We build mobile bases for inspection, security and robot-development customers and sell them through dealers. The dealers are asking for a rugged four-wheel skid-steer rover chassis, complete and ready to drive, that owners can equip themselves.

1. Carry a 5 kg payload on its top.
2. Measure no more than 500 mm wide, 420 mm long and 180 mm high without payload. Weigh no more than 6.5 kg with its battery, so that one person can lift it.
3. Clear the ground by at least 35 mm, and climb a 25 mm door sill with the payload.
4. With the payload, reach 1 m/s on level ground, climb a 20 degree slope, and turn a full circle on the spot on dry concrete.
5. Run from an 11.1 V battery, with 133 W of continuous drive power, for at least 15 minutes at that power.
6. Resist dust and splashed water to IP54.
7. Let the owner change the battery without tools.
8. Obey an ordinary 2.4 GHz model radio, and stop by itself within 0.5 s of losing the signal. A main switch must cut all drives.
9. Report the rotation of every wheel in steps of 1 degree or finer.
10. Give owners places at both ends for their own sockets and sensors: at each end one of at least 80 x 15 mm and two of at least 20 x 20 mm. An owner who drills in the wrong place must not ruin the frame.
11. Let a dealer repair it with ordinary hand tools. Wheels must be replaceable one at a time, from stock that the dealer can get without us.
12. We expect to sell 500 a year.

# The design

**What the ground asks of each wheel**

1. **Load cases.** I size for 5.7 kg of rover plus 5 kg of payload: 10.7 x 9.81 = 105 N, or 26.2 N a wheel. With 158 mm tyres, each wheel needs:
   - 20 degree slope: 105 x sin 20 / 4 x 0.079 = 0.71 N m.
   - Turn on the spot, at a grip of 1.0: 26.2 x 219/360 x 0.079 = 1.26 N m.
   - 25 mm sill: the lever is √(79² - 54²) = 57.7 mm. The rear wheels have it hardest: the drive's reaction loads them with 105 x 114/160/2 = 37.4 N each, so 2.16 N m without help. At a grip of 0.7 the front wheels pull 10.6 N each, which leaves 2.16 - 10.6 x 0.054 = 1.59 N m.

2. **Four gearmotors, one on each wheel.** One motor a side with a belt would need 2.5 N m for the turn, and separate wheel bearings. Four 36 mm planetary units give 1.13 N m rated and 1.88 N m at a 5 A limit. Three stages give 50.9:1. Two stages, at 13.7:1, would leave 1.88 x 13.7/50.9 = 0.51 N m, which can't climb the slope.

3. **The gearbox bearings carry the wheel.** The wheel's middle is 72.5 mm outside the outer bearing, and the two bearings are 10 mm apart.
   - Standing: 26.2 x 82.5/10 = 216 N on the outer one.
   - Sliding sideways on two wheels: (8.25 + 7.9 x grip) x 52.5, which is 765 N at a grip of 0.8 and 850 N at 1.0. The static rating is 1,370 N.
   - The shaft's flat then sees 7,190 N mm / 41.6 mm³ = 173 MPa, about half the yield of C45. The shaft turns under this load, so fatigue at the flat's notched end governs; that is still to be worked out.

**A body drawn round motors and boards**

4. **Width from the motors.** Each unit reaches 107.4 mm behind its face. Two lie end to end with 9.2 mm between them, which with 8.5 mm motor seats makes the frame 241 mm wide.

5. **Wheelbase from the boards.** Axles 219 mm apart leave 183 mm between motor bodies, enough for a 178 mm electronics plate. A longer wheelbase would raise the turning torque in proportion.

6. **Two milled sides, two milled ends.** A folded sheet box has no depth for a shaft seal and a motor pilot, which together need 8.5 mm. A casting has it, but 500 a year doesn't justify the tool. Side plates and end brackets are 6061-T6, milled from bar and black anodised. Pilot bore and seal seat are bored in one set-up, so the seal runs true to the shaft. Keys on the sides enter the brackets' channel with 0.06 mm of play and set the sealing faces level.

7. **Flat laminate skins.** Top, bottom, end panels and electronics plate are routed from 1.5 mm phenolic laminate; G10 glass-epoxy of that thickness fits without change. Each end has one opening of 91 x 19.5 and two of 25 x 25 mm under separate panels. Owners must take a panel off to drill it; a wrong hole then spares the frame.

**Keeping water out**

8. **Cords inside the screws.** Eight loops of 2 mm cord lie in grooves 1.5 mm deep, squeezed by a quarter. Deck and panel screws stand outside the loops in blind holes, so water along a thread stops there. Motor and floor screws go right through and get sealing washers. The frame's corner joints get silicone sealant.

9. **A screw-out hatch.** A flat lid with edge screws needs tools. A bought 6 inch boat deck plate opens by hand and leaves 146 mm clear. The pack, 134 x 42 mm, has a diagonal of 140 mm and passes flat. A payload held by the deck's own screws would block the lid, and need tools. So four of these screws are replaced by 15 mm posts with thumb screws, 225 x 125 mm apart. They hold the payload's base 4.9 mm above the lid, and let it come off by hand.

**Wheels from the model trade**

10. **Bought, ready mounted.** Our own rim, ring, tyre and insert would need four moulds for 2,000 wheels a year. 1/8 scale beadlock wheels, 158 x 80, come on a standard 17 mm hexagon, and dealers can order them. The tread has a direction, so a rover takes two left and two right.

11. **A 75 mm hub reaches the rim's disc.** It is turned, with a milled hexagon. Its collar lies in the 19.5 mm between side plate and tyre, so a long key reaches the set screws with the wheel on.

**Power, control and leads**

12. **Current sets the rating.** 133 W / 11.1 V = 12 A, so 3 A a motor. Each motor has its own bridge, chopping at 5 A, under a shared finned sink. The controller holds each motor's mean current to 3 A. The path is a 4,000 mAh pack, a 25 A fuse, a 30 A switch and the bridges; four motors at the limit draw 20 A.

13. **Stopping.** When the radio signal is lost, the controller makes the bridges short the motors and ends its beat. Should the controller fail, a timer makes them do the same 0.1 s after the beat ends. Merely off, the bridges would let the rover coast from 1.46 m/s, its speed on a full 12.6 V pack, for 19 x 1.46 x 0.079 / (4 x 0.1) = 5.5 s, with the armatures and wheels counted in the 19 kg. Shorted, a motor of 0.6 ohm takes up to 12.6 / 0.6 = 21 A, and 3.9 A already makes a tyre slide at a grip of 0.7. So the grip sets the stop down to 1.46 x 3.9/21 = 0.27 m/s, which takes 1.19 / (0.7 x 9.81) = 0.17 s. Below that the braking fades with the speed. Its time constant is 19 x 0.27 / 73.5 = 0.07 s, and three of those, 0.21 s, bring the rover to rest. On a 20 degree slope shorting only slows it: the motors, which lose 25 rpm at 1.13 N m, give way at up to 25 x 0.71/1.13 = 16 rpm, or 0.13 m/s. Whether the gears' friction stops this creep is to be tested.

14. **Leads.** The motors stand still, so no lead crosses a joint. Power pairs are soldered to the motor tabs; every board end has a keyed plug. Two clips hold the long runs beside the battery.

**Making**
- Milled: side plates, end brackets. Turned: hubs.
- Routed: all laminate plates.
- Laser cut and bent: switch bracket. Sawn from finned profile: heat sink.
- Die-cut: hatch gasket, battery pad and stops.
- Etched and placed: two boards.
- Bought: gearmotors, seals, wheels, hatch, battery, switch, receiver, cord and fasteners.

**Assembly and service**
1. Press the greased seals into the side plates and fit the motors.
2. Join sides and brackets with sealant and sixteen corner screws; fit the end panels.
3. Build up the electronics plate, its strap already threaded, and screw it to the bottom plate. Screw that on and plug in the leads.
4. Fit hatch to top plate, and top plate to frame with twelve screws and the four payload posts.
5. Fit hubs, then wheels with M12 screws at 6 N m.
6. Strap in and plug in the battery, switch on, close the lid.

A wheel comes off with one screw. For the boards, lift the top plate, unplug, undo six screws and take the electronics plate out upward.

**Check against the brief**
1. Payload: its posts stand over the side plates and take 12.3 N each; not shown until the shafts' fatigue is worked out. If it lay on the hatch instead and two hatch bosses took all 50 N, the top plate would see 6 x 0.51 x 25 / 1.5² = 34 MPa, against about 100.
2. Size: met, 440 x 377 x 158 mm over the tyres (nominal width 437). Mass: estimated 5.7 kg with battery, above the nominal 5.0 kg but under the 6.5 kg allowed; to be weighed.
3. Clearance: 39.7 mm under the screw heads with unloaded tyres, which may sink by 4.7 mm at most; to be measured with the payload. Sill: to be tested; the rear wheels need 1.59 of 1.88 N m, and only at a grip of about 0.7, with the front ones pulling.
4. Speed: met. At 9.9 V, a nearly flat pack, and 0.1 N m the wheels turn at 138 rpm, 1.14 m/s. Slope: torque suffices, 0.71 of 1.13 N m. Turn: likewise as a short effort, 1.26 of 1.88 N m. Both are to be tested with the hubs' set screws.
5. Power: wiring takes the 12 A. At 1.13 N m and 132 rpm the motors give only 4 x 15.6 W, so 71 W heats the closed body; the temperatures of motors, bridges and battery are to be worked out and tested. Time: 4.0 Ah / 12 A = 20 minutes, or 16 with a fifth left in a new pack; whether an aged or cold one lasts 15 is to be tested, and may call for a larger pack.
6. IP54: to be tested.
7. Battery: met; lid, strap and plug work by hand. A payload comes off first, by its four thumb screws; its base must leave their heads free.
8. Radio and switch: met. Stopping time after signal loss: 0.17 + 0.21 = 0.38 s by calculation on level ground, which leaves 0.12 s for the time for which the receiver holds its last command. Both are to be tested, also on a slope. Down a 20 degree slope at full speed the 0.5 s is missed: the grip slows the rover by only (0.7 x cos 20 - sin 20) x 9.81 = 3.1 m/s², so the stop takes at least 1.19 / 3.1 + 0.21 = 0.59 s, even if the gears' friction prevents the creep. So the controller must cap the speed: 1.0 m/s gives 0.73 / 3.1 + 0.21 = 0.45 s. The receiver's hold time must fit into what is left, and any creep needs a holding brake, which isn't in the model.
9. Rotation: met, 360 / (12 x 50.9) = 0.59 degrees even on one edge a pulse. The controller passes the counts of all four wheels on to an owner's computer, as serial data at 3.3 V. They have their own socket on its board, within reach through the hatch; the owner's lead goes out through an end panel.
10. Places at the ends: met, 91 x 19.5 and two of 25 x 25 mm, with 30.5 mm of depth before the motors.
11. Repair: met, with hexagon keys and small spanners. Wheels change one at a time, from pairs sold in the model trade, once the fit is measured. A motor comes out only with its side plate, and needs new sealant. A bare motor would also need a soldering iron, so we sell spare motors with their power leads soldered on and the plug fitted.
12. Volume: met; no made piece needs a mould.

**No stop within reach**
- The main switch is under the lid; there is no stop button outside. A latching one that makes the bridges short all four motors, without the controller, must go there, clear of the tyres, of any payload and of the owners' places at the ends.
- So far this is missed. The button's place, holder and sealed lead have to be worked out: the owners' places fill the ends, a payload can cover the top, and the tyres leave only 219 - 158 = 61 mm between them. The model that follows doesn't have the button, and that holds up its release.

**Weak spots still open**
- Without suspension, a landing above 1,370 / 216 = 6 g dents the outer bearings. It must not be dropped loaded. The shock of driving off the 25 mm sill has to be worked out; above 6 g the shafts need bearings further apart.
- The payload's thumb screws are only finger-tight and can work loose; owners must check them before each drive. They need a lock that opens by hand, which isn't designed yet. Loads wider than 280 mm must be raised above the tyres.
- Two M3 set screws carry each wheel's torque: 1,880 / (2 x 1.0) = 940 N each at the peak. To be tested.
- Socket depth and offset must be measured on a sample wheel before hubs are turned.

design.py (build123d, millimetres) builds the pieces and their assembly, and ends with product, the parts list, where each made piece names the folder of its shop programs. Its other words: bodies: what moves as one, the first standing still; joins: how the copies of a body hold; joints: a tree, each at 0 in the pose drawn; couples: gears, screws, belts and cables; rolls: how it runs on the floor; cables: drawn only; order: each copy with the way it comes from, and how far; show: about six seconds of the product at work; along: threaded on before the wire is fixed; carries: the load of its use; yearly: how many are made in a year; spec: the ratings, loads, sizes and flows of such a product; drives: what moves each axis; tools: tool points with their payload. Part 1 of 2:

FILE: design.py
"""Rugged four-wheel skid-steer rover: a sealed aluminium and G10 body, four gearmotors, stock beadlock wheels and a screw-out hatch."""

import copy
import math

from build123d import *


UP = (Align.CENTER, Align.CENTER, Align.MIN)
DOWN = (Align.CENTER, Align.CENTER, Align.MAX)
BOTH = (1, -1)

# Layout: x along the axles, y along the way of travel, the front at -y
TYRE_D, TYRE_W = 158, 80
AXLE_Z = TYRE_D / 2
WHEELBASE, TRACK = 219, 360

# Frame
SHEET = 1.5
FRAME_L, FRAME_W, FRAME_H = 317, 241, 69.5  # the aluminium, without panels and screw heads
NOSE = 14  # 45 degree chamfers at both ends
M3, M3_CORE, M3_CLEAR = 3, 2.5, 3.4
SIDE_T, TONGUE_T = 14.5, 10  # side plate, and its thinner ends
STEP_Y = 129  # shoulder that locates the end bracket
WEB, FLANGE = 2.2, 4.75  # what the side plate's pocket leaves
POCKET_L, POCKET_CUT, POCKET_R = 304, 18, 6
BLIND_THREAD, BLIND_DRILL, BLIND_WALL = 4.3, 5.1, 6  # deck and panel screws end in blind holes, so no water passes the cords
BOSS_W, BOSS_SLOPE, BOSS_R = 5, 30, 2  # the pocket's wall steps in under each deck screw
EDGE_BEVEL = 4  # all round the side plate's outer face
CORNER_IN, CORNER_OFF = 3, 3.75  # corner screws: from the face, and from the chamfer's edge
NOTCH_W, NOTCH_DEEP = 6.4, 6.5  # their open counterbores
CORNER_THREAD, CORNER_DRILL = 5.5, 7
BRACKET_W, BRACKET_D = FRAME_W - 2 * TONGUE_T, 40
STEP_PLAY = 0.1  # between the bracket's inner lip and the side plate
BAND_L, BAND_BACK, BAND_DEEP, BAND_R = 184, 26.5, 3, 4.1  # sunk band in the bracket's top and bottom
CHANNEL = [(57, 11.5), (46, BLIND_WALL)]  # height and floor of the bracket's stepped channel
KEY_L, KEY_H, KEY_R, KEY_LEAD, KEY_PLAY = 7, 2.5, 1, 0.5, 0.06  # keys on the side plate enter that channel and set the sealing lands level
KEY_W, KEY_X = CHANNEL[0][0] - KEY_PLAY, FRAME_L / 2 - CHANNEL[0][1] - KEY_LEAD - KEY_L / 2
LIP_BAYS = (60, 13, [(1.5, 61), (64, 101)])  # lightening between the screws: height, floor, spans on each side of the middle
WALL_BAYS, BAY_R = (42, 4, [(5, 47), (70, 94)]), 6.5
CORD_D, GROOVE_W, GROOVE_DEEP = 2, 2.5, 1.5
DECK_CORD = (217, 242, 3)  # centre line of the cord under top and bottom plate: width, length, radius
DECK_W, DECK_L, DECK_R = 233, 259, 2  # top and bottom plate
DECK_SCREW_X, DECK_SCREW_Y, DECK_PITCH = 112.5, 125, 62.5
PANEL_H, PANEL_R, PANEL_SCREW_Z = 40, 2, 16.25
LARGE_W, LARGE_SCREW_X = 111, 52
SMALL_W, SMALL_SCREW_X, SMALL_X = 40, 16.5, 82
LARGE_CORD, SMALL_CORD = (96, 24.5, 6), (30, 30, 7)

# Gearmotor: 36 mm planetary, three stages of 17, 3 x 14 and 46 teeth
STAGE_RATIO = 1 + 46 / 17
GEAR_D, GEAR_L, CAN_D, CAN_L = 36, 48, 35.8, 50
PILOT_D, PILOT_H, MOTOR_PCD, MOTOR_TAP = 22, 2, 28, 7
SHAFT_D, SHAFT_OUT, FLAT_L, FLAT_AT = 8, 28, 18, 3
FIT = 0.02  # comes off pilot and shaft
# Two 608 bearings, 1.37 kN static, carry the wheel. With the payload the outer one has 220 N, and 770 N in a skid turn on two wheels.
NOSE_L, BEARING_D, BEARING_W, BEARINGS_AT = 18, 22, 7, (-8, -18)
RING_GEAR_D, SUN_D, PLANET_D, PLANET_AT = 27.6, 10, 8.5, 9.45  # teeth drawn at their pitch circles
CARRIER_D, CARRIER_T, PLANET_W, STAGE_GAP = 25, 3, 5.5, 0.3
STAGE_L = CARRIER_T + PLANET_W + STAGE_GAP
ARMATURE_SHAFT_D, ARMATURE_D, ARMATURE_L = 3.2, 24, 24
MOTOR_BOSS_D, STACK_Z = 13, -GEAR_L - 10
TERMINAL, TERMINAL_AT, TERMINAL_OUT = (1, 4), 14, 5  # solder tabs: they stand out through the encoder board
ENCODER_AT, PCB_T = GEAR_L + CAN_L + 1.5, 1.6
MAGNET_D, MAGNET_T, MAGNET_Z, ENCODER_SOCKET_AT = 12, 4, -ENCODER_AT - PCB_T - 2.3, 7
SEAL_D, SEAL_W, SEAL_PRESS = 16, 5, 0.2  # DIN 3760: the rubber outside is oversize for an H8 seat
PAD_D, PAD_T, SEAL_LIP, LIP_D = 38, 8.5, 1.3, 10  # motor seat in the side plate
MOTOR_CBORE_D, MOTOR_CBORE, SEALING_T = 6.4, 3.8, 0.5  # takes a screw's head and its sealing washer
MOTOR_X = FRAME_W / 2 - PAD_T

# Wheel: a 1/8 scale RC monster truck's beadlock wheel on the standard 17 mm hexagon, bought ready mounted; z runs outward from the tyre's middle
TREAD, TREAD_DRAFT = 3.5, 12
PITCHES = 20
TREAD_R, CARCASS_R, TYRE_WALL = TYRE_D / 2, TYRE_D / 2 - TREAD, 2
CROWN_Z, CROWN_DROP = 29, 2.2  # where the crown runs into the shoulder
SIDEWALL = (62, 39)  # widest place of the carcass
RIB_W, BARB_W, BARB_L, SHOULDER_Z = 4.5, 1.8, 7, 31
ZIGZAG = [(8, 22), (14.5, 15), (10.5, 8.5), (12.5, 6.5), (14.5, 8), (17, 5), (12, 0), (9, 3), (10.5, 5), (9, 6.5), (7.5, 5), (5, 8), (9, 14), (5, 18.5)]  # across, along
LUG = [(16, 11.5), (26.5, 26), (28, 23.5), (SHOULDER_Z, 24), (41, 23), (41, 16), (SHOULDER_Z, 15), (27, 12), (25, 14), (22.5, 11), (23.5, 9), (21, 5.5)]
LONG_LUG = [(75.6, 31.5), (75.5, 40), (61.5, 40)]  # over the shoulder: radius, across
SHORT_LUG = [(76.2, 33.5), (74, 35.5), (73.5, 39.8), (63, 39.6)]
RING_OD, RING_ID, RING_T, RING_Z = 90, 71, 4, 28  # beadlock ring, and its seat on the rim
RING_PCD, RING_SCREWS, RING_CLEAR, RING_CBORE_D, RING_CBORE, RING_SCREW_L = 80, 10, 2.4, 4.4, 2, 7
BEAD_R, BEAD_T, BEAD_SQUEEZE, BEAD_STRETCH = 42.5, 2.5, 0.2, 1
RIM_WALL, RIM_FLANGE_R, RIM_FLANGE_T = 2.2, 46.5, 2.5
SPIGOT_W, SPIGOT_H, SPIGOT_PLAY = 1.2, 1.2, 0.35  # centres the ring
SEAT_SLOT_R, SEAT_SLOT_W = RING_PCD / 2 - 0.5, 3  # slots in the ring's seat, between the screws
SPOKES, SPOKE_W, SPOKE_Z, SPOKE_DEEP, SPOKE_WALL = 6, 13, 22, 12, 2
DISC_R, DISC_Z, DISC_T, SLOPE_R = 16.5, 19.5, 3, 21
WINDOW_R, WINDOW_NOSE, WINDOW_CORNER = 34.5, 4.5, 3
SOCKET_AF, HUB_AF, SOCKET_DEEP, SOCKET_WALL = 17.1, 16.9, 10, 2.5  # standard 17 mm RC wheel hexagon: in the bought rim and on the hub
BACK_Z, BARREL_DRAFT = SPOKE_Z - SPOKE_DEEP, 0.6  # the spokes' inner face, and the draft of the barrel behind it
HOLLOW_IN, HOLLOW_OUT = SOCKET_AF / 2 + SOCKET_WALL + 0.3, WINDOW_R - 0.2  # the hollow behind each spoke reaches from the socket to the barrel
HOLLOW_CORNER, HOLLOW_ROOT, HOLLOW_BEND = 1.5, 1.2, 4  # its radii: between its walls, at their roots, along its floor
# The wheel screw clamps the rim's disc on the hub's end. At 6 N m its spring washer lies flat: 2.5 kN, 20 MPa in the nylon, and the spring follows any creep.
M12, M12_CLEAR, WHEEL_SCREW_L = 12, 12.4, 16
LOCK_WASHER_ID, LOCK_WASHER_OD, LOCK_WASHER_T, LOCK_WASHER_SPLIT = 12.2, 18, 2.5, 0.4  # DIN 7980
HUB_GAP = 1  # between side plate and hub
HUB_L = TRACK / 2 + DISC_Z - DISC_T - FRAME_W / 2 - HUB_GAP  # to the face that the rim seats on
HUB_D, COLLAR_D, COLLAR_L, HEX_L = 20, 26, 18, 12  # the set screws end flush in the collar
WAIST_D, WAIST_RAMP = 16, 5
HUB_BORE_L = MOTOR_X + SHAFT_OUT - FRAME_W / 2 - HUB_GAP
SET_SCREW_L, SET_SCREW_Z = 10, (4.5, 13.5)  # both on the flat, one near each end of the seat, so that the hub can't rock
VENT_D, CORE_D, CORE_L, M12_THREAD = 6, 10.2, 50, 14
DRAFT, ROOT_R = 1, 0.8  # of the bought mouldings

# Hatch: a boat's 6 inch deck plate, bought; z = 0 is the flange's underside
HATCH_OD, HATCH_H, HATCH_EDGE_R, HATCH_WALL = 200, 9, 4, 2.5
HATCH_PCD, HATCH_SCREWS, M4_CLEAR = 182, 6, 4.5
HATCH_SINK_D, HATCH_SINK, M4_HEAD_D, WASHER_T = 10.4, 0.8, 9, 0.8
LID_D, LID_T, LID_GAP = 160, 3, 0.4
BARREL_ID, BARREL_DOWN, HATCH_CUT_D = 150, 10, 156
LID_SEAL_D, LID_SEAL_CORD, LID_SEAL_GROOVE = 154, 2.5, 1.8  # greased sponge, squeezed by a quarter, so that fingers can turn the lid home
LEAD, THREAD_DEEP, THREAD_TURN, THREAD_Z, THREAD_PLAY = 6, 2, 340, -4, 0.4  # buttress thread
GRIP_D, GRIP_SQUARE, GRIP_PITCH, GRIP_H = 151, 3.2, 5.2, 0.3  # chequered top, inside a smooth border
FINGER_IN, FINGER_OUT, FINGER_NARROW, FINGER_WIDE, FINGER_R, FINGER_BORDER = 35, 63, 16, 35, 3, 2
FINGER_DEEP = 15
GASKET_T, GASKET_GAP = 2, 1.3  # closed-cell foam, free and squeezed
GASKET_OD, GASKET_ID, GASKET_HOLE = HATCH_OD - 1, HATCH_CUT_D + 2, M4_HEAD_D + 0.5

TRAY, TRAY_POST_H, BOARD_POST_H = (200, 178, 5), 10, 8  # electronics plate and standoffs
CLIP_X, CLIP_REACH, CLIP_D, CLIP_T = 84, 10, 6, 1  # cable clips, under the two middle standoff screws
TRAY_POSTS = [(s * 94, k * 83) for s in BOTH for k in BOTH] + [(s * CLIP_X, 0) for s in BOTH]
BATTERY, BATTERY_EDGE, PAD_OUTLINE, PAD_H = (134, 42, 25), 2, (130, 38, 4), 2
STOP, STOP_H = (12, 38, 2), 10  # rubber blocks at the pack's ends, backed by the cable clips
STOP_X = BATTERY[0] / 2 + 0.5 + STOP[0] / 2
STRAP_W, STRAP_T, STRAP_SLOT = 20, 1.2, (25, 4)
STRAP_SLOTS = [(0, s * (BATTERY[1] + STRAP_SLOT[1]) / 2) for s in BOTH]
DRIVER, DRIVER_AT = (96, 62, 3), (-40, -57)
CONTROLLER, CONTROLLER_AT = (80, 56, 3), (0, 57)
BOARD_EDGE, BOARD_HOLE = 4, 3.2  # mounting holes
DRIVER_HOLES, CONTROLLER_HOLES = ([(s * (w / 2 - BOARD_EDGE), k * (l / 2 - BOARD_EDGE)) for s in BOTH for k in BOTH] for w, l, _ in (DRIVER, CONTROLLER))
BOARD_POSTS = [(x + u, y + v) for (x, y), holes in ((DRIVER_AT, DRIVER_HOLES), (CONTROLLER_AT, CONTROLLER_HOLES)) for u, v in holes]
SINK_AT, SINK_L, SINK_W, SINK_H, SINK_BASE = (-12, -2), 70, 22, 14, 4  # on the driver board, like the places below
FIN_T, FIN_AT, SINK_SCREW_X, SINK_LIFT = 1.4, (3.7, 7, 10.3), 31, 2
SINK_HOLES = [(SINK_AT[0] + s * SINK_SCREW_X, SINK_AT[1]) for s in BOTH]
BRIDGE, BRIDGE_PITCH, THERMAL_PAD = (4.4, 9.7, 1.2), 13, (5, 10, 1)  # HTSSOP-28
BRIDGES = [(SINK_AT[0] + (k - 1.5) * BRIDGE_PITCH, SINK_AT[1]) for k in range(4)]  # rear right, rear left, front right, front left
MOTOR_SOCKETS = [(x, -22) for x, _ in BRIDGES]
BATTERY_SOCKET, FUSE_AT, SWITCH_SOCKET, DRIVER_LINK = (34, 18), (34, 6), (34, -6), (-5, 26)
ENCODER_SOCKETS = [(x, 22) for x in (-24, -8, 8, 24)]  # on the controller board, like the next three
CONTROLLER_LINK, RADIO_SOCKET, COUNT_SOCKET = (-9, -22), (22, -22), (28, 0)  # the last is for the owner's computer
# connectors: pins, pitch, pin diameter, socket's length, width and height, height with the plug in
XT60, VH2 = (2, 7.2, 3.5, 15.6, 8.2, 16, 24), (2, 3.96, 1.1, 9.8, 9.6, 9.4, 16.5)
XH4, XH16 = ((n, 2.5, 0.6, 2.5 * n + 2.4, 5.8, 7, 10) for n in (4, 16))
SHROUD, SOCKET_FLOOR, VH2_PEG, FUSE_PINS = 0.8, 2, (-3.5, 3.4), (9.9, 3.4)  # the fuse is a mini blade in a four-pin holder
WIRE_D, SUPPLY_D, SIGNAL_D, LINK_D = 1.8, 3.5, 2.8, 5
RECEIVER, RECEIVER_AT, RECEIVER_PORT = (26, 47, 15), (66, 57), -18
SWITCH_AT, SWITCH_TURN = (34, -41), 90  # the whole rocker lies inside the hatch's opening
SWITCH_RIM, SWITCH_CUT, SWITCH_DEPTH, SWITCH_TILT = (25, 32, 2.2), (22.2, 30.2), 17, 8
SWITCH_TAB, SWITCH_TABS = (6.3, 0.8, 9), (0, -10)
FLAG, FLAG_OFF, FLAG_GAP, FLAG_GRIP = (15, 5, 12), 3, 0.5, 0.06  # flag receptacle on each tab: size, its middle from the tab, gap to the case, nip of its spring
STAND_W, STAND_H, STAND_T, STAND_R = 32, 40, 1.52, 2  # the switch's bracket
STAND_REACH, STAND_FOOT = 22, 18  # from the switch's middle to each leg; the foot's length
STAND_HOLES = [(s * 10, -STAND_REACH - STAND_FOOT + 6) for s in BOTH]
BRACKET_SCREWS = [tuple((Location(SWITCH_AT, SWITCH_TURN) * Pos(*hole)).position)[:2] for hole in STAND_HOLES]

TOP_Z, BOTTOM_Z = AXLE_Z + FRAME_H / 2, AXLE_Z - FRAME_H / 2
HATCH_Z = TOP_Z + SHEET + GASKET_GAP
TRAY_Z = BOTTOM_Z + TRAY_POST_H + SHEET
BOARD_Z = TRAY_Z + BOARD_POST_H + PCB_T

SIDE_ROW = [k * DECK_PITCH for k in range(-2, 3)]
END_ROW = SIDE_ROW[1:-1]
DECK_SCREWS = [(s * DECK_SCREW_X, y) for s in BOTH for y in SIDE_ROW] + [(x, s * DECK_SCREW_Y) for s in BOTH for x in END_ROW]
PAYLOAD_POSTS = [(s * DECK_SCREW_X, k * DECK_PITCH) for s in BOTH for k in BOTH]  # in the place of four top screws
POST_H, POST_STUD, POST_TAP, POST_Z = 15, 6, 9, TOP_Z + SHEET + SEALING_T  # they hold the payload clear of the lid
THUMB_D, THUMB_L = 12, 8
LARGE_SCREWS = [(k * LARGE_SCREW_X, s * PANEL_SCREW_Z) for s in BOTH for k in (-1, 0, 1)]
SMALL_SCREWS = [(k * SMALL_SCREW_X, s * PANEL_SCREW_Z) for s in BOTH for k in BOTH]
PANEL_SCREWS = LARGE_SCREWS + [(s * SMALL_X + x, z) for s in BOTH for x, z in SMALL_SCREWS]
OPENINGS = [(0, LARGE_CORD), (SMALL_X, SMALL_CORD), (-SMALL_X, SMALL_CORD)]
BAYS = [(s * (start + end) / 2, end - start, height, floor) for height, floor, spans in (LIP_BAYS, WALL_BAYS) for start, end in spans for s in BOTH]
# corner screws of one end: depth from the end face, height from the axles
CORNER_SCREWS = [(CORNER_IN, s * (FRAME_H / 2 - NOSE - CORNER_OFF)) for s in BOTH] + [(NOSE + CORNER_OFF, s * (FRAME_H / 2 - CORNER_IN)) for s in BOTH]


def lean(height, degrees=DRAFT):
    """How far a drafted wall leans over its height."""
    return height * math.tan(math.radians(degrees))


def grown(shape, by):
    """A rounded rectangle's sizes, larger all round."""
    width, length, radius = shape
    return width + 2 * by, length + 2 * by, radius + by


def corners_at(section, *points):
    return [v for v in section.vertices() if any(math.dist((v.X, v.Y), p) < 0.01 for p in points)]


def groove_outline(cord):
    with BuildSketch() as groove:
        RectangleRounded(*grown(cord, GROOVE_W / 2))
        RectangleRounded(*grown(cord, -GROOVE_W / 2), mode=Mode.SUBTRACT)
    return groove.sketch


def blind_m3(thread=BLIND_THREAD, drilled=BLIND_DRILL):
    """What a blind M3 hole takes away below z = 0."""
    with BuildPart() as hole:
        Cylinder(M3 / 2, thread, align=DOWN)
        Cylinder(M3_CORE / 2, drilled, align=DOWN)
    return hole.part


# ---------------------------------------------------------------- frame


def side_pocket():
    """Corners of the side plate's pocket, anticlockwise: x, y and radius."""
    end, side, rise = POCKET_L / 2, FRAME_H / 2 - FLANGE, BLIND_WALL - FLANGE
    foot = BOSS_W / 2 + lean(rise, 90 - BOSS_SLOPE)
    boss = [(-foot, 0, POCKET_R), (-BOSS_W / 2, rise, BOSS_R), (BOSS_W / 2, rise, BOSS_R), (foot, 0, POCKET_R)]
    cut = [(end - POCKET_CUT, -side, POCKET_R), (end, POCKET_CUT - side, POCKET_R)]
    lower = [(-x, y, r) for x, y, r in cut[::-1]] + [(x + u, v - side, r) for x in SIDE_ROW for u, v, r in boss] + cut
    return lower + [(-x, -y, r) for x, y, r in lower]


def make_side_plate():
    """x along the rover, y up, z inward from the outer face."""
    axles, corners, deck_hole = [(s * WHEELBASE / 2, 0) for s in BOTH], side_pocket(), blind_m3()
    with BuildPart() as plate:
        with BuildSketch() as outline:
            Rectangle(FRAME_L, FRAME_H)
            chamfer(outline.vertices(), NOSE)
        extrude(amount=SIDE_T)
        chamfer(plate.edges().group_by(Axis.Z)[0], EDGE_BEVEL)
        with Locations(*[(s * (STEP_Y + BRACKET_D / 2), 0, TONGUE_T) for s in BOTH]):  # rebates for the end brackets
            Box(BRACKET_D, FRAME_H, SIDE_T, align=UP, mode=Mode.SUBTRACT)
        with BuildSketch(Plane.XY.offset(TONGUE_T)):  # keys; the pocket leaves the two ends of each
            with Locations(*[(s * KEY_X, 0) for s in BOTH]):
                RectangleRounded(KEY_L, KEY_W, KEY_R)
        extrude(amount=KEY_H)
        chamfer(plate.edges(Select.LAST).group_by(Axis.Z)[-1], KEY_LEAD)
        with BuildSketch(Plane.XY.offset(WEB)) as pocket:
            Polygon(*[(x, y) for x, y, _ in corners], align=None)
            for radius in (POCKET_R, BOSS_R):
                fillet(corners_at(pocket, *[(x, y) for x, y, r in corners if r == radius]), radius)
        extrude(amount=SIDE_T, mode=Mode.SUBTRACT)
        with Locations(*axles):  # motor seats: pad, pilot bore, seal seat and its lip
            Cylinder(PAD_D / 2, PAD_T, align=UP)
            with Locations((0, 0, SEAL_LIP + SEAL_W)):
                Cylinder(PILOT_D / 2, PAD_T, align=UP, mode=Mode.SUBTRACT)
            with Locations((0, 0, SEAL_LIP)):
                Cylinder(SEAL_D / 2, PAD_T, align=UP, mode=Mode.SUBTRACT)
            Cylinder(LIP_D / 2, PAD_T, align=UP, mode=Mode.SUBTRACT)
        mouths = [(PILOT_D / 2, PAD_T), (SEAL_D / 2, SEAL_LIP + SEAL_W)]
        chamfer([e for e in plate.edges().filter_by(GeomType.CIRCLE) if any(abs(e.radius - r) + abs(e.arc_center.Z - z) < 0.01 for r, z in mouths)], 0.4)
        with Locations(*axles), PolarLocations(MOTOR_PCD / 2, 4, 45):
            Cylinder(M3_CLEAR / 2, PAD_T, align=UP, mode=Mode.SUBTRACT)
            Cylinder(MOTOR_CBORE_D / 2, MOTOR_CBORE, align=UP, mode=Mode.SUBTRACT)
        for s in BOTH:
            for depth, height in CORNER_SCREWS:  # counterbores that open to the nearer face
                way = 90 - s * 90 if depth == CORNER_IN else math.copysign(90, height)
                with Locations(Location((s * (FRAME_L / 2 - depth), height), way)):
                    Cylinder(M3_CLEAR / 2, TONGUE_T, align=UP, mode=Mode.SUBTRACT)
                    Cylinder(NOTCH_W / 2, NOTCH_DEEP, align=UP, mode=Mode.SUBTRACT)
                    Box(NOTCH_W, NOTCH_W, NOTCH_DEEP, align=(Align.MIN, Align.CENTER, Align.MIN), mode=Mode.SUBTRACT)
            edge = Plane((0, s * FRAME_H / 2, FRAME_W / 2), x_dir=(0, 0, -1), z_dir=(0, s, 0))
            with BuildSketch(edge):
                add(groove_outline(DECK_CORD))
            extrude(amount=-GROOVE_DEEP, mode=Mode.SUBTRACT)
            with Locations(edge), Locations(*[(DECK_SCREW_X, y) for y in SIDE_ROW]):
                add(deck_hole, mode=Mode.SUBTRACT)
    return plate.part


def make_end_bracket():
    """x across the rover, y up, z inward from the end face."""
    screw_hole, corner_hole = blind_m3(), blind_m3(CORNER_THREAD, CORNER_DRILL)
    with BuildPart() as bracket:
        Box(BRACKET_W, FRAME_H, BRACKET_D, align=UP)
        chamfer(bracket.edges().filter_by(Axis.X).group_by(Axis.Z)[0], NOSE)
        for height, floor in CHANNEL:
            with Locations((0, 0, floor)):
                Box(BRACKET_W, height, BRACKET_D, align=UP, mode=Mode.SUBTRACT)
        for x, width, height, floor in BAYS:
            with BuildSketch(Plane.XY.offset(floor)):
                with Locations((x, 0)):
                    RectangleRounded(width, height, BAY_R)
            extrude(amount=BRACKET_D, mode=Mode.SUBTRACT)
        for x, cord in OPENINGS:
            with BuildSketch(Plane.XY):
                with Locations((x, 0)):
                    RectangleRounded(*grown(cord, -GROOVE_W))
            extrude(amount=BRACKET_D, mode=Mode.SUBTRACT)
            with BuildSketch(Plane.XY):
                with Locations((x, 0)):
                    add(groove_outline(cord))
            extrude(amount=GROOVE_DEEP, mode=Mode.SUBTRACT)
        with Locations(*PANEL_SCREWS):
            add(screw_hole, rotation=(180, 0, 0), mode=Mode.SUBTRACT)
        for s in BOTH:
            with Locations((s * (FRAME_W / 2 - STEP_PLAY), 0, FRAME_L / 2 - STEP_Y)):  # shoulders against the side plates
                Box(2 * SIDE_T, FRAME_H, BRACKET_D, align=UP, mode=Mode.SUBTRACT)
            face = Plane((0, s * FRAME_H / 2, 0), x_dir=(-s, 0, 0), z_dir=(0, s, 0))
            with BuildSketch(face):
                RectangleRounded(BAND_L, 2 * BAND_BACK, BAND_R)
            extrude(amount=-BAND_DEEP, taper=45, mode=Mode.SUBTRACT)
            with BuildSketch(face):
                with Locations((0, FRAME_L / 2)):
                    add(groove_outline(DECK_CORD))
            extrude(amount=-GROOVE_DEEP, mode=Mode.SUBTRACT)
            with Locations(face), Locations(*[(x, FRAME_L / 2 - DECK_SCREW_Y) for x in END_ROW]):
                add(screw_hole, mode=Mode.SUBTRACT)
            with Locations(*[Location((s * BRACKET_W / 2, height, depth), (0, s * 90, 0)) for depth, height in CORNER_SCREWS]):
                add(corner_hole, mode=Mode.SUBTRACT)
    return bracket.part


def flat_plate(outline, screws):
    with BuildPart() as plate:
        with BuildSketch():
            RectangleRounded(*outline)
            with Locations(*screws):
                Circle(M3_CLEAR / 2, mode=Mode.SUBTRACT)
        extrude(amount=SHEET)
    return plate.part


def make_top_plate():
    with BuildPart() as plate:
        add(flat_plate((DECK_W, DECK_L, DECK_R), DECK_SCREWS))
        Hole(HATCH_CUT_D / 2)
        with PolarLocations(HATCH_PCD / 2, HATCH_SCREWS):
            Hole(M4_CLEAR / 2)
    return plate.part


def make_bottom_plate():
    return flat_plate((DECK_W, DECK_L, DECK_R), DECK_SCREWS + TRAY_POSTS)


def make_electronics_plate():
    with BuildPart() as plate:
        add(flat_plate(TRAY, TRAY_POSTS + BOARD_POSTS + BRACKET_SCREWS))
        with BuildSketch():
            with Locations(*STRAP_SLOTS):
                SlotOverall(*STRAP_SLOT)
        extrude(amount=SHEET, mode=Mode.SUBTRACT)
    return plate.part


def make_large_panel():
    return flat_plate((LARGE_W, PANEL_H, PANEL_R), LARGE_SCREWS)


def make_small_panel():
    return flat_plate((SMALL_W, PANEL_H, PANEL_R), SMALL_SCREWS)


# ---------------------------------------------------------------- wheel


def carcass_line(inset=0):
    """Half the carcass's section, from the crown down to the beadlock ring; inset gives its inside."""
    r, z = SIDEWALL
    with BuildLine() as line:
        crown = TangentArc((CARCASS_R - inset, 0), (CARCASS_R - CROWN_DROP - inset, CROWN_Z - inset / 3), tangent=(0, 1))
        shoulder = TangentArc(crown @ 1, (r, z - inset), tangent=crown % 1)
        TangentArc(shoulder @ 1, (RING_OD / 2 + 0.2 + inset * 0.7, RING_Z + 2 - inset * 0.7), tangent=shoulder % 1)
    return line.line


def tyre_room():
    """Section of the room inside the tyre, out to the beads."""
    seat, bore = RING_Z - BEAD_T - BEAD_SQUEEZE, BEAD_R - BEAD_STRETCH
    with BuildSketch() as room:
        with BuildLine():
            add(inside := carcass_line(TYRE_WALL))
            foot = inside.vertices().sort_by(Axis.X)[0]
            Polyline((foot.X, foot.Y), (foot.X, seat), (bore, seat), (bore, TYRE_W / 2), (0, TYRE_W / 2), (0, 0), (CARCASS_R - TYRE_WALL, 0))
        make_face()
        mirror(about=Plane.XZ)
    return room.sketch


def widened(corners, by):
    """An anticlockwise polygon with every side moved outward."""
    points = [Vector(p) for p in corners]
    normals = [(b - a).normalized().cross(Vector(0, 0, 1)) for a, b in zip(points, points[1:] + points[:1])]
    return [p + (u + v) * by / (1 + u.dot(v)) for p, u, v in zip(points, normals[-1:] + normals, normals)]


def tread_block(outline, shoulder, root):
    """One block: its outline, drafted outward from the root radius, cut by a band that follows the crown and goes over the shoulder."""
    middle = (min(s for _, s in outline) + max(s for _, s in outline)) / 2
    corners, spread = [(along - middle, across) for across, along in outline], lean(TREAD_R - root, TREAD_DRAFT)
    with BuildPart() as block:
        for radius, by in ((SIDEWALL[0] - 5, 0.7 * spread), (root, 0.7 * spread), (TREAD_R + 0.2, -0.3 * spread)):
            with BuildSketch(Plane.YZ.offset(radius)):
                Polygon(*widened(corners, by), align=None)
        loft(ruled=True)
        with BuildSketch(Plane.XZ.rotated((0, 0, -90))):
            with BuildLine():
                crown = TangentArc((TREAD_R, 0), (TREAD_R - CROWN_DROP, CROWN_Z), tangent=(0, 1))
                Polyline(crown @ 1, *shoulder, (SIDEWALL[0] - 2, SIDEWALL[1] - 3), (SIDEWALL[0] - 2, 0), crown @ 0)
            make_face()
        revolve(axis=Axis.Z, revolution_arc=180, mode=Mode.INTERSECT)
    return block.part.rotate(Axis.Z, math.degrees(middle / TREAD_R))


def tyre_outside():
    """Carcass and tread as one solid body."""
    pitch = 360 / PITCHES
    with BuildPart() as barb:
        with BuildSketch(Plane.YZ.offset(CARCASS_R - 1)):
            Polygon((-BARB_L / 2, RIB_W / 2 - 0.2), (BARB_L / 2, RIB_W / 2 - 0.2), (0, RIB_W / 2 + BARB_W), align=None)
        extrude(amount=TREAD + 0.8)
    zigzag = tread_block(ZIGZAG, LONG_LUG, CARCASS_R - 1.8)
    long_lug, short_lug = (tread_block(LUG, shoulder, CARCASS_R - CROWN_DROP) for shoulder in (LONG_LUG, SHORT_LUG))
    pair = [barb.part, zigzag, long_lug] + [b.rotate(Axis.Z, pitch) for b in (barb.part, zigzag, short_lug)]
    pair += [b.mirror(Plane.XY).rotate(Axis.Z, pitch / 2) for b in pair]
    with BuildPart() as tyre:
        with BuildSketch(Plane.XZ):
            with BuildLine():
                add(outside := carcass_line())
                foot, seat = outside.vertices().sort_by(Axis.X)[0], RING_Z + BEAD_SQUEEZE
                Polyline((foot.X, foot.Y), (foot.X, seat), (0, seat), (0, 0), (CARCASS_R, 0))
            make_face()
            mirror(about=Plane.XZ)
        revolve(axis=Axis.Z)
        Cylinder(TREAD_R, RIB_W)
        add([copy.deepcopy(b).rotate(Axis.Z, (k + 0.25) * pitch) for k in range(0, PITCHES, 2) for b in pair])
    return tyre.part


def make_tyre():
    with BuildPart() as tyre:
        add(tyre_outside())
        with BuildSketch(Plane.XZ):
            add(tyre_room())
        revolve(axis=Axis.Z, mode=Mode.SUBTRACT)
    return tyre.part


def make_tyre_insert():
    """A foam ring that stands on the rim's barrel, between its flanges, and carries the crown."""
    barrel, flank, crown = RING_ID / 2 + RIM_WALL, RING_Z - BEAD_T - RIM_FLANGE_T - 0.5, CARCASS_R - TYRE_WALL
    with BuildPart() as insert:
        with BuildSketch(Plane.XZ) as section:
            with BuildLine():
                top = TangentArc((crown, 0), (crown - CROWN_DROP * (flank / CROWN_Z) ** 2 - 0.1, flank), tangent=(0, 1))
                Polyline(top @ 1, (barrel + lean(flank), flank), (barrel, 0), top @ 0)
            make_face()
            fillet([v for v in section.vertices() if v.Y > 1], 3)
            mirror(about=Plane.XZ)
        revolve(axis=Axis.Z)
    return insert.part


def rim_window():
    """The opening between two spokes, about +x."""
    half = math.pi / SPOKES
    apex = SPOKE_W / 2 / math.sin(half)
    with BuildSketch() as window:
        Polygon((apex, 0), *[(apex + RING_ID * math.cos(half), s * RING_ID * math.sin(half)) for s in (-1, 1)], align=None)
        Circle(WINDOW_R, mode=Mode.INTERSECT)
        corners = window.vertices().sort_by(Axis.X)
        fillet(corners[0], WINDOW_NOSE)
        fillet([v for v in window.vertices() if abs(v.Y) > WINDOW_NOSE], WINDOW_CORNER)
    return window.sketch


def spoke_hollow():
    """What is cored out behind the spoke along +x, with all its corners round."""
    bends = [(SLOPE_R + 0.5, SPOKE_Z - RIM_FLANGE_T), (DISC_R, DISC_Z - DISC_T)]
    thickness = SPOKE_WALL - lean(SPOKE_DEEP)
    with BuildSketch() as wall:  # round a window, with the rib that ties it to the socket
        add(rim_window())
        offset(amount=thickness)
        Rectangle(SLOPE_R, thickness, align=(Align.MIN, Align.CENTER))
    with BuildPart() as hollow:
        with BuildSketch(Plane.XY.offset(BACK_Z)) as mouth:
            Circle(HOLLOW_OUT)
            Polygon((0, 0), *[(RING_OD / 2, s * lean(RING_OD / 2, 180 / SPOKES)) for s in (-1, 1)], align=None, mode=Mode.INTERSECT)
            RegularPolygon(HOLLOW_IN, 6, major_radius=False, rotation=30, mode=Mode.SUBTRACT)
            with Locations(*[Rot(0, 0, s * 180 / SPOKES) for s in BOTH]):
                add(wall.sketch, mode=Mode.SUBTRACT)
            at_socket, at_ribs, *_, at_barrel = mouth.vertices().group_by(Axis.X)
            fillet([*at_socket, *at_ribs, *at_barrel], HOLLOW_CORNER)
        extrude(amount=SPOKE_DEEP, taper=DRAFT)
        with BuildSketch(Plane.XZ) as room:  # its floor follows the dished face
            Polygon((0, 0), (RING_OD / 2, 0), (RING_OD / 2, bends[0][1]), *bends, (0, bends[1][1]), align=None)
            fillet(corners_at(room, *bends), HOLLOW_BEND)
        extrude(amount=SPOKE_W, both=True, mode=Mode.INTERSECT)
        walls = [face for face in hollow.faces() if face.bounding_box().size.Z > SPOKE_DEEP / 2]
        fillet([edge for face in walls for edge in face.edges() if edge.bounding_box().min.Z > BACK_Z + 1], HOLLOW_ROOT)
    return hollow.part


def make_rim():
    bore, outer, flange_z = RING_ID / 2, RING_ID / 2 + RIM_WALL, RING_Z - BEAD_T
    under, spigot_z, socket_z = flange_z - RIM_FLANGE_T, RING_Z + SPIGOT_H, DISC_Z - DISC_T - SOCKET_DEEP
    barrel, hollow = bore + 0.1 - lean(BACK_Z + spigot_z, BARREL_DRAFT), spoke_hollow()
    with BuildPart() as rim:
        with BuildSketch(Plane.XZ) as section:  # barrel with a flange and a bead seat at each end, and the dished face
            end = [(outer, under - lean(RIM_FLANGE_R - outer)), (RIM_FLANGE_R, under), (RIM_FLANGE_R, flange_z), (BEAD_R, flange_z), (BEAD_R, RING_Z), (bore + SPIGOT_W, RING_Z), (bore + SPIGOT_W, spigot_z), (bore + 0.1, spigot_z)]
            face = [(bore, SPOKE_Z), (SLOPE_R, SPOKE_Z), (DISC_R, DISC_Z), (M12_CLEAR / 2, DISC_Z), (M12_CLEAR / 2, BACK_Z), (barrel, BACK_Z)]
            Polygon(*[(r, -z) for r, z in end[::-1]], *end, *face, align=None)
            fillet(corners_at(section, end[0], (outer, -end[0][1]), face[0], face[-1]), ROOT_R)
        revolve(axis=Axis.Z)
        windows = PolarLocations(0, SPOKES, 180 / SPOKES).locations
        with BuildSketch(Plane.XY.offset(SPOKE_Z)):  # the wall round each window stands up from the dish
            with Locations(*windows):
                add(offset(rim_window(), SPOKE_WALL, mode=Mode.PRIVATE))
        extrude(amount=DISC_Z - DISC_T - SPOKE_Z, taper=DRAFT)
        with BuildSketch(Plane.XY.offset(BACK_Z)):  # hexagon socket
            RegularPolygon(SOCKET_AF / 2 + SOCKET_WALL, 6, major_radius=False, rotation=30)
        extrude(amount=socket_z - BACK_Z, taper=DRAFT)
        with PolarLocations(0, SPOKES):  # the hollows make the spokes channels
            add(hollow, mode=Mode.SUBTRACT)
        with BuildSketch(Plane.XY.offset(DISC_Z - DISC_T)):
            RegularPolygon(SOCKET_AF / 2, 6, major_radius=False, rotation=30)
        extrude(amount=-SOCKET_DEEP, mode=Mode.SUBTRACT)
        chamfer(rim.faces().filter_by(Plane.XY).filter_by_position(Axis.Z, 0, socket_z + 0.1)[0].inner_wires()[0].edges(), 0.6)
        with BuildSketch(Plane.XY.offset(SPOKE_Z)):
            with Locations(*windows):
                add(rim_window())
        extrude(amount=-SPOKE_DEEP, taper=DRAFT, mode=Mode.SUBTRACT)
        with PolarLocations(DISC_R - 3, 2):  # drain holes
            Hole(1.25)
        with PolarLocations(RING_PCD / 2, RING_SCREWS):  # pilot holes of the ring screws
            Hole(0.8)
        with BuildSketch(Plane.XY.offset(RING_Z), Plane.XY.offset(-flange_z)):  # the bead seats are cored between the screws
            for k in range(RING_SCREWS):
                SlotArc(CenterArc((0, 0), SEAT_SLOT_R, (k + 0.18) * 360 / RING_SCREWS, 0.64 * 360 / RING_SCREWS, mode=Mode.PRIVATE), SEAT_SLOT_W)
        extrude(amount=-BEAD_T, mode=Mode.SUBTRACT)
    return rim.part


def make_beadlock_ring():
    with BuildPart() as ring:
        with BuildSketch(Plane.XZ) as section:
            inner, outer, rebate = RING_ID / 2, RING_OD / 2, RING_ID / 2 + SPIGOT_W + SPIGOT_PLAY
            Polygon((rebate, 0), (outer, 0), (outer - lean(RING_T), RING_T), (inner + lean(RING_T), RING_T), (inner, SPIGOT_H + 0.1), (rebate, SPIGOT_H + 0.1), align=None)
            fillet(section.vertices().group_by(Axis.Y)[-1], 1.2)
            fillet(corners_at(section, (rebate, SPIGOT_H + 0.1)), SPIGOT_PLAY)
        revolve(axis=Axis.Z)
        with Locations((0, 0, RING_T)), PolarLocations(RING_PCD / 2, RING_SCREWS):
            CounterBoreHole(RING_CLEAR / 2, RING_CBORE_D / 2, RING_CBORE)
    return ring.part


def make_hex_hub():
    """From the motor's end; the flat of the shaft faces +x."""
    with BuildPart() as hub:
        with BuildSketch(Plane.XZ) as section:
            outside = [(COLLAR_D / 2, 0), (COLLAR_D / 2, COLLAR_L), (WAIST_D / 2, COLLAR_L + (COLLAR_D - WAIST_D) / 2), (WAIST_D / 2, HUB_L - HEX_L - WAIST_RAMP - 2), (HUB_D / 2, HUB_L - HEX_L - 2), (HUB_D / 2, HUB_L)]
            inside = [(M12 / 2, HUB_L), (M12 / 2, HUB_L - M12_THREAD), (CORE_D / 2, HUB_L - M12_THREAD), (CORE_D / 2, HUB_L - CORE_L), (VENT_D / 2, HUB_L - CORE_L - lean((CORE_D - VENT_D) / 2, 20)), (VENT_D / 2, HUB_BORE_L), (SHAFT_D / 2, HUB_BORE_L), (SHAFT_D / 2, 0)]
            Polygon(*outside, *inside, align=None)
            chamfer(section.vertices().group_by(Axis.Y)[0], 0.5)
            chamfer(corners_at(section, outside[-1]), 1)
        revolve(axis=Axis.Z)
        with BuildSketch(Plane.XY.offset(HUB_L - HEX_L)):
            Circle(HUB_D)
            RegularPolygon(HUB_AF / 2, 6, major_radius=False, rotation=30, mode=Mode.SUBTRACT)
        extrude(amount=HEX_L, mode=Mode.SUBTRACT)
        with BuildSketch(Plane.YZ):  # set screws
            with Locations(*[(0, z) for z in SET_SCREW_Z]):
                Circle(M3 / 2)
        extrude(amount=COLLAR_D, mode=Mode.SUBTRACT)
    return hub.part


# ---------------------------------------------------------------- hatch


def helical(section, z):
    """A section (radius, height) swept along just under one right-handed turn, from +x at height z."""
    path = Edge.make_helix(LEAD, LEAD * THREAD_TURN / 360, BARREL_ID / 2, center=(0, 0, z))
    return Solid.sweep(Face(Wire.make_polygon([(r, 0, z + h) for r, h in section])), path, is_frenet=True)


def ring_thread():
    """The load flank lies below, the slope above."""
    root, crest = BARREL_ID / 2 + 0.6, BARREL_ID / 2 - THREAD_DEEP
    return helical([(crest, 0.1), (root, -0.1), (root, 2.9), (crest, 0.9)], THREAD_Z)


def lid_thread():
    """It lies under the ring's thread, load flank up."""
    root, crest = BARREL_ID / 2 - THREAD_DEEP - THREAD_PLAY - 0.6, BARREL_ID / 2 - THREAD_PLAY
    return helical([(root, 0.13), (root, -2.8), (crest, -0.85), (crest, -0.07)], THREAD_Z)


def make_hatch_ring():
    bore, outer, recess = BARREL_ID / 2, HATCH_OD / 2, LID_D / 2 + LID_GAP
    seat, skin = HATCH_H - LID_T, HATCH_H - HATCH_WALL
    groove, barrel = seat - LID_SEAL_GROOVE, BARREL_ID / 2 + HATCH_WALL
    with BuildPart() as ring:
        with BuildSketch(Plane.XZ) as section:
            top = [(outer, 0), (outer - lean(HATCH_H), HATCH_H), (recess + lean(HATCH_H - groove), HATCH_H), (recess, groove), (LID_SEAL_D / 2, groove), (LID_SEAL_D / 2, seat), (bore + 0.6, seat), (bore + 0.1, seat - 0.5), (bore, THREAD_Z + LEAD / 2)]
            under = [(bore + 0.12, -BARREL_DOWN), (barrel - 0.2, -BARREL_DOWN), (barrel, groove - HATCH_WALL), (recess, groove - HATCH_WALL), (recess, 0), (recess + HATCH_WALL, 0), (recess + HATCH_WALL + lean(skin), skin), (outer - HATCH_WALL - lean(skin), skin), (outer - HATCH_WALL, 0)]
            Polygon(*top, *under, align=None)
            fillet(corners_at(section, under[2], under[3], under[6]), ROOT_R)
            for height, radius in ((HATCH_H, HATCH_EDGE_R), (skin, HATCH_EDGE_R - HATCH_WALL)):
                fillet([v for v in section.vertices() if abs(v.Y - height) < 0.01 and v.X > outer - HATCH_WALL - 1], radius)
        revolve(axis=Axis.Z)
        with Locations((0, 0, -GASKET_GAP)), PolarLocations(HATCH_PCD / 2, HATCH_SCREWS):  # screw bosses: they seat on the plate and set the gasket's squeeze
            Cone(M4_HEAD_D / 2, M4_HEAD_D / 2 + lean(skin + GASKET_GAP), skin + GASKET_GAP, align=UP)
        with Locations((0, 0, HATCH_H)), PolarLocations(HATCH_PCD / 2, HATCH_SCREWS):
            Cylinder(HATCH_SINK_D / 2, HATCH_SINK, align=DOWN, mode=Mode.SUBTRACT)
            with Locations((0, 0, -HATCH_SINK)):
                CounterSinkHole(M4_CLEAR / 2, M4_HEAD_D / 2, counter_sink_angle=90)
        add(ring_thread())
    return ring.part


def finger_pockets(more=0):
    with BuildSketch() as pocket:
        Polygon((FINGER_IN, -FINGER_NARROW / 2), (FINGER_OUT, -FINGER_WIDE / 2), (FINGER_OUT, FINGER_WIDE / 2), (FINGER_IN, FINGER_NARROW / 2), align=None)
        Circle(FINGER_OUT, mode=Mode.INTERSECT)
        fillet([v for v in pocket.vertices() if abs(v.Y) > 1], FINGER_R)
        if more:
            offset(amount=more)
        mirror(about=Plane.YZ)
    return pocket.sketch


def make_hatch_lid():
    seat, skirt = HATCH_H - LID_T, BARREL_ID / 2 - THREAD_DEEP - THREAD_PLAY
    foot, border, reach = THREAD_Z - 4, HATCH_H + GRIP_H, int(GRIP_D / GRIP_PITCH)
    clear = finger_pockets(FINGER_BORDER + GRIP_SQUARE * 0.8).faces()
    squares = [(i * GRIP_PITCH, j * GRIP_PITCH) for i in range(-reach, reach + 1) for j in range(-reach, reach + 1)]
    squares = [p for p in squares if math.hypot(*p) < GRIP_D / 2 - GRIP_SQUARE / 2 and not any(f.is_inside(p) for f in clear)]
    with BuildPart() as lid:
        with BuildSketch(Plane.XZ) as section:
            Polygon((0, seat), (skirt - HATCH_WALL - 0.1, seat), (skirt - HATCH_WALL + lean(seat - foot), foot), (skirt - 0.6, foot), (skirt, foot + 0.6), (skirt, seat - lean(THREAD_DEEP + 1)), (skirt + THREAD_DEEP + 1, seat), (LID_D / 2, seat + lean(4)), (LID_D / 2, border - 0.5), (LID_D / 2 - 0.5, border), (GRIP_D / 2, border), (GRIP_D / 2, HATCH_H), (0, HATCH_H), align=None)
            fillet(corners_at(section, (skirt - HATCH_WALL - 0.1, seat), (skirt, seat - lean(THREAD_DEEP + 1))), ROOT_R)
        revolve(axis=Axis.Z)
        add(lid_thread())
        with BuildSketch(Plane.XY.offset(seat)):  # ribs under the top
            Rectangle(1.8, 2 * (skirt - HATCH_WALL / 2))
            Rectangle(2 * FINGER_IN - 1, 1.8)
        extrude(amount=-8, taper=DRAFT)
        with BuildSketch(Plane.XY.offset(HATCH_H)):
            add(finger_pockets(HATCH_WALL))
        extrude(amount=-FINGER_DEEP - HATCH_WALL, taper=DRAFT)
        with BuildSketch(Plane.XY.offset(HATCH_H)):
            add(finger_pockets(FINGER_BORDER))
        extrude(amount=GRIP_H)
        with BuildSketch(Plane.XY.offset(HATCH_H + GRIP_H)):
            add(finger_pockets())
        extrude(amount=-FINGER_DEEP - GRIP_H, taper=DRAFT, mode=Mode.SUBTRACT)
        with Locations(*[(x, y, HATCH_H) for x, y in squares]):
            Box(GRIP_SQUARE, GRIP_SQUARE, GRIP_H, rotation=(0, 0, 45), align=UP)
    return lid.part


def make_hatch_gasket():
    with BuildPart() as gasket:
        with BuildSketch():
            Circle(GASKET_OD / 2)
            Circle(GASKET_ID / 2, mode=Mode.SUBTRACT)
            with PolarLocations(HATCH_PCD / 2, HATCH_SCREWS):
                Circle(GASKET_HOLE / 2, mode=Mode.SUBTRACT)
        extrude(amount=GASKET_T)
    return gasket.part


# ---------------------------------------------------------------- standard parts


def cap_screw(d, length, head_d, key):
    """ISO 4762: the head is as high as the thread is thick."""
    with BuildPart() as screw:
        Cylinder(head_d / 2, d, align=UP)
        Cylinder(d / 2, length, align=DOWN)
        ends = screw.edges().filter_by(GeomType.CIRCLE).sort_by(Axis.Z)
        chamfer([ends[0], ends[-1]], d / 12)
        with BuildSketch(Plane.XY.offset(d)):
            RegularPolygon(key / 2, 6, major_radius=False)
        extrude(amount=-0.55 * d, mode=Mode.SUBTRACT)
    return screw.part


def countersunk_screw(length):
    """ISO 10642 M4."""
    with BuildPart() as screw:
        Cone(2, M4_HEAD_D / 2, M4_HEAD_D / 2 - 2, align=DOWN)
        Cylinder(2, length, align=DOWN)
        with BuildSketch():
            RegularPolygon(1.25, 6, major_radius=False)
        extrude(amount=-1.6, mode=Mode.SUBTRACT)
    return screw.part


def make_floor_screw():
    """ISO 7380 M3 x 6."""
    r, rim, height, top = 2.85, 0.25, 1.65, 1.15
    with BuildPart() as screw:
        with BuildSketch(Plane.XZ):
            with BuildLine():
                Polyline((top, height), (0, height), (0, -6), (M3 / 2, -6), (M3 / 2, 0), (r, 0), (r, rim))
                RadiusArc((r, rim), (top, height), -3.2)
            make_face()
        revolve(axis=Axis.Z)
        with BuildSketch(Plane.XY.offset(height)):
            RegularPolygon(1, 6, major_radius=False)
        extrude(amount=-1.1, mode=Mode.SUBTRACT)
    return screw.part


def make_set_screw():
    """ISO 4026 M3 x 10."""
    with BuildPart() as screw:
        Cylinder(M3 / 2, SET_SCREW_L, align=DOWN)
        chamfer(screw.edges().sort_by(Axis.Z)[0], 0.35)
        with BuildSketch():
            RegularPolygon(0.75, 6, major_radius=False)
        extrude(amount=-2, mode=Mode.SUBTRACT)
    return screw.part


def make_payload_post():
    """Standoff with a stud, which clamps the top plate; the thumb screw goes into its upper end."""
    with BuildPart() as post:
        with BuildSketch():
            RegularPolygon(5.5 / 2, 6, major_radius=False)
        extrude(amount=POST_H)
        Cylinder(M3 / 2, POST_STUD, align=DOWN)
        with Locations((0, 0, POST_H)):
            Hole(M3 / 2, POST_TAP)
    return post.part


def make_thumb_screw():
    """High type, drawn without its knurl."""
    with BuildPart() as screw:
        Cylinder(3, 5, align=UP)
        with Locations((0, 0, 5)):
            Cylinder(THUMB_D / 2, 2.5, align=UP)
        chamfer(screw.edges().filter_by(GeomType.CIRCLE).group_by(Axis.Z)[-1], 0.4)
        Cylinder(M3 / 2, THUMB_L, align=DOWN)
    return screw.part


def hexagon(d, flats, height, collar=0):
    """A nut or standoff; a lock nut has a collar for its nylon ring."""
    with BuildPart() as nut:
        with BuildSketch():
            RegularPolygon(flats / 2, 6, major_radius=False)
        extrude(amount=height)
        if collar:
            Cylinder(flats / 2 - 0.2, height + collar, align=UP)
        Hole(d / 2)
    return nut.part


def sleeve(bore, d, height):
    """A washer, spacer or bearing."""
    with BuildPart() as ring:
        Cylinder(d / 2, height, align=UP)
        Hole(bore / 2)
    return ring.part


def make_lock_washer():
    """Split spring washer, pressed flat."""
    with BuildPart() as washer:
        add(sleeve(LOCK_WASHER_ID, LOCK_WASHER_OD, LOCK_WASHER_T))
        with Locations(Location((LOCK_WASHER_OD / 2, 0, LOCK_WASHER_T / 2), (30, 0, 0))):
            Box(LOCK_WASHER_OD / 2, LOCK_WASHER_SPLIT, 4 * LOCK_WASHER_T, mode=Mode.SUBTRACT)
    return washer.part


def make_shaft_seal():
    """The open side, with the sprung lip, lies toward +z and faces the water; grease is packed between the two lips, drawn as they sit on the shaft."""
    r, outer, w = (SHAFT_D - FIT) / 2, (SEAL_D + SEAL_PRESS) / 2, SEAL_W
    with BuildPart() as seal:
        with BuildSketch(Plane.XZ):
            case = [(outer - 0.3, 0), (outer, 0.5), (outer, w - 0.5), (outer - 0.3, w), (outer - 1, w), (outer - 1, 1.4)]
            main_lip = [(r + 1.5, 1.4), (r + 1.7, w - 0.3), (r + 1.1, w - 0.3), (r, 3.7), (r, 3.4), (r + 1, 1.4)]
            Polygon(*case, *main_lip, (r + 1, 0.9), (r, 0.4), (r, 0.1), (r + 1, 0), align=None)
        revolve(axis=Axis.Z)
    return seal.part

def cord_loop(cord):
    """Rubber cord along a groove's centre line, from the groove's floor at z = 0."""
    with BuildPart() as loop:
        with BuildLine() as line:
            FilletPolyline(*[(x * cord[0] / 2, y * cord[1] / 2, CORD_D / 2) for x, y in ((1, 1), (-1, 1), (-1, -1), (1, -1))], radius=cord[2], close=True)
        path = line.wire()
        with BuildSketch(Plane(path @ 0, z_dir=path % 0)):
            Circle(CORD_D / 2)
        sweep(path=path)
    return loop.part


def make_lid_seal():
    with BuildPart() as ring:
        Torus((LID_SEAL_D + LID_SEAL_CORD) / 2, LID_SEAL_CORD / 2)
    return ring.part


# ---------------------------------------------------------------- gearmotor: its face on z = 0, the shaft toward +z


def stage_z(k):
    """Top of a carrier: 0 is the output's, 2 the one next to the motor."""
    return -NOSE_L - STAGE_GAP - k * STAGE_L


def make_gearbox():
    with BuildPart() as box:
        Cylinder(GEAR_D / 2, GEAR_L, align=DOWN)
        Cylinder((PILOT_D - FIT) / 2, PILOT_H, align=UP)
        chamfer([e for e in box.edges().filter_by(GeomType.CIRCLE) if e.radius > PILOT_D / 2 or e.arc_center.Z > 1], 0.4)
        with Locations((0, 0, -NOSE_L)):  # ring gear
            Cylinder(RING_GEAR_D / 2, 3 * STAGE_L + 2 * STAGE_GAP, align=DOWN, mode=Mode.SUBTRACT)
        with Locations(*[(0, 0, z) for z in BEARINGS_AT]):
            Cylinder(BEARING_D / 2, BEARING_W, align=UP, mode=Mode.SUBTRACT)
        Hole(MOTOR_BOSS_D / 2)
        with PolarLocations(MOTOR_PCD / 2, 4, 45):
            Hole(M3 / 2, MOTOR_TAP)
    return box.part


def planets():
    """A carrier's disc with its three planets below it."""
    with BuildPart() as carrier:
        Cylinder(CARRIER_D / 2, CARRIER_T, align=DOWN)
        with Locations((0, 0, -CARRIER_T)), PolarLocations(PLANET_AT, 3):
            Cylinder(PLANET_D / 2, PLANET_W, align=DOWN)
    return carrier.part


def make_output_shaft():
    with BuildPart() as shaft:
        with Locations((0, 0, stage_z(0))):
            Cylinder((SHAFT_D - FIT) / 2, SHAFT_OUT - stage_z(0), align=UP)
        chamfer(shaft.edges().sort_by(Axis.Z)[-1], 0.4)
        with Locations((FLAT_AT + SHAFT_D / 2, 0, SHAFT_OUT)):
            Box(SHAFT_D, SHAFT_D, FLAT_L, align=DOWN, mode=Mode.SUBTRACT)
        with Locations((0, 0, stage_z(0))):
            add(planets())
    return shaft.part


def make_planet_carrier():
    """It carries the next stage's sun."""
    with BuildPart() as carrier:
        add(planets())
        Cylinder(SUN_D / 2, PLANET_W + STAGE_GAP, align=UP)
    return carrier.part


def make_motor_can():
    """Can with flux ring, magnets, bushes, brushes and terminals."""
    back, bore = -GEAR_L - CAN_L, CAN_D / 2 - 1.2
    with BuildPart() as can:
        with Locations((0, 0, -GEAR_L)):
            Cylinder(CAN_D / 2, CAN_L, align=DOWN)
            Cylinder(MOTOR_BOSS_D / 2, 2.5, align=UP)
        with Locations((0, 0, -GEAR_L - 2)):
            Cylinder(bore, CAN_L - 5, align=DOWN, mode=Mode.SUBTRACT)
        with BuildSketch(Plane.XY.offset(STACK_Z + 2)):
            Circle(CAN_D / 2 + 0.6)
            Circle(ARMATURE_D / 2 + 0.4, mode=Mode.SUBTRACT)
            with Locations((0, bore - 3), (0, 3 - bore)):
                Rectangle(8, 5, mode=Mode.SUBTRACT)
        extrude(amount=-ARMATURE_L - 4)
        with Locations((0, 0, back + 3)), PolarLocations(10, 2):
            Box(11.6, 4, 4.5, align=UP)
        with Locations((0, 0, back + 6)), PolarLocations(CAN_D / 2, 2, 90):  # vents
            Box(6, 9, 3, mode=Mode.SUBTRACT)
        with Locations((0, 0, back)), PolarLocations(TERMINAL_AT, 2, 90):
            Box(*TERMINAL, ENCODER_AT + PCB_T + TERMINAL_OUT + back, align=DOWN)
        Hole(ARMATURE_SHAFT_D / 2 + 0.02)
    return can.part


def make_armature():
    """Pinion, shaft, five-pole stack with its windings, and commutator."""
    pinion = stage_z(2) - CARRIER_T
    with BuildPart() as armature:
        with Locations((0, 0, STACK_Z)):
            Cylinder(ARMATURE_D / 2, ARMATURE_L, align=DOWN)
            with PolarLocations(ARMATURE_D / 2, 5):
                Box(4, 2, ARMATURE_L, align=DOWN, mode=Mode.SUBTRACT)
        with Locations((0, 0, STACK_Z - ARMATURE_L / 2)):
            Cylinder(ARMATURE_D / 2 - 2.5, ARMATURE_L + 10)
        with Locations((0, 0, STACK_Z - ARMATURE_L)):
            Cylinder(4, 12.9, align=DOWN)
        with Locations((0, 0, pinion)):
            Cylinder(SUN_D / 2, PLANET_W, align=DOWN)
            Cylinder(ARMATURE_SHAFT_D / 2, pinion - MAGNET_Z + MAGNET_T, align=DOWN)
    return armature.part


def make_encoder_board():
    """Round board with two Hall sensors; the motor's terminals hold it, and it carries none of their current."""
    with BuildPart() as board:
        Cylinder(CAN_D / 2 - 0.4, PCB_T, align=DOWN)
        Hole(ARMATURE_SHAFT_D / 2 + 1)
        with PolarLocations(TERMINAL_AT, 2, 90):
            Box(*TERMINAL, PCB_T, align=DOWN, mode=Mode.SUBTRACT)
        with Locations((0, 0, -PCB_T)), PolarLocations(MAGNET_D / 2 - 1, 2, 135, 180):
            Box(3, 4, 1.5, align=DOWN)
    return board.part


# ---------------------------------------------------------------- electrics


def bare_board(outline, holes):
    with BuildPart() as board:
        with BuildSketch():
            RectangleRounded(*outline)
            with Locations(*holes):
                Circle(BOARD_HOLE / 2, mode=Mode.SUBTRACT)
        extrude(amount=PCB_T)
    return board.part


def make_driver_board():
    """Of the parts' holes only those of the heavy leads are drawn."""
    leads = [([BATTERY_SOCKET, SWITCH_SOCKET], XT60[1], 0, 4.5), (MOTOR_SOCKETS, VH2[1], 0, 1.7), ([FUSE_AT], *FUSE_PINS, 1.8)]
    with BuildPart() as board:
        add(bare_board(DRIVER, DRIVER_HOLES + SINK_HOLES))
        for places, pitch, rows, d in leads:
            with Locations(*places), GridLocations(pitch, rows, 2, 2 if rows else 1):
                Hole(d / 2)
        with Locations(*MOTOR_SOCKETS), Locations(VH2_PEG):
            Hole(0.73)
    return board.part


def make_controller_board():
    return bare_board(CONTROLLER, CONTROLLER_HOLES)


def sink_section():
    with BuildSketch() as section:
        Rectangle(SINK_W, SINK_BASE, align=(Align.CENTER, Align.MIN))
        with Locations(*[(s * y, 0) for s in BOTH for y in FIN_AT]):
            Rectangle(FIN_T, SINK_H, align=(Align.CENTER, Align.MIN))
        fillet([v for v in section.vertices() if v.Y > 1], 0.5)
    return section.sketch


def make_heat_sink():
    with BuildPart() as sink:
        with BuildSketch(Plane.YZ):
            add(sink_section())
        extrude(amount=SINK_L / 2, both=True)
        with Locations(*[(s * SINK_SCREW_X, 0) for s in BOTH]):
            Hole(M3 / 2)
    return sink.part
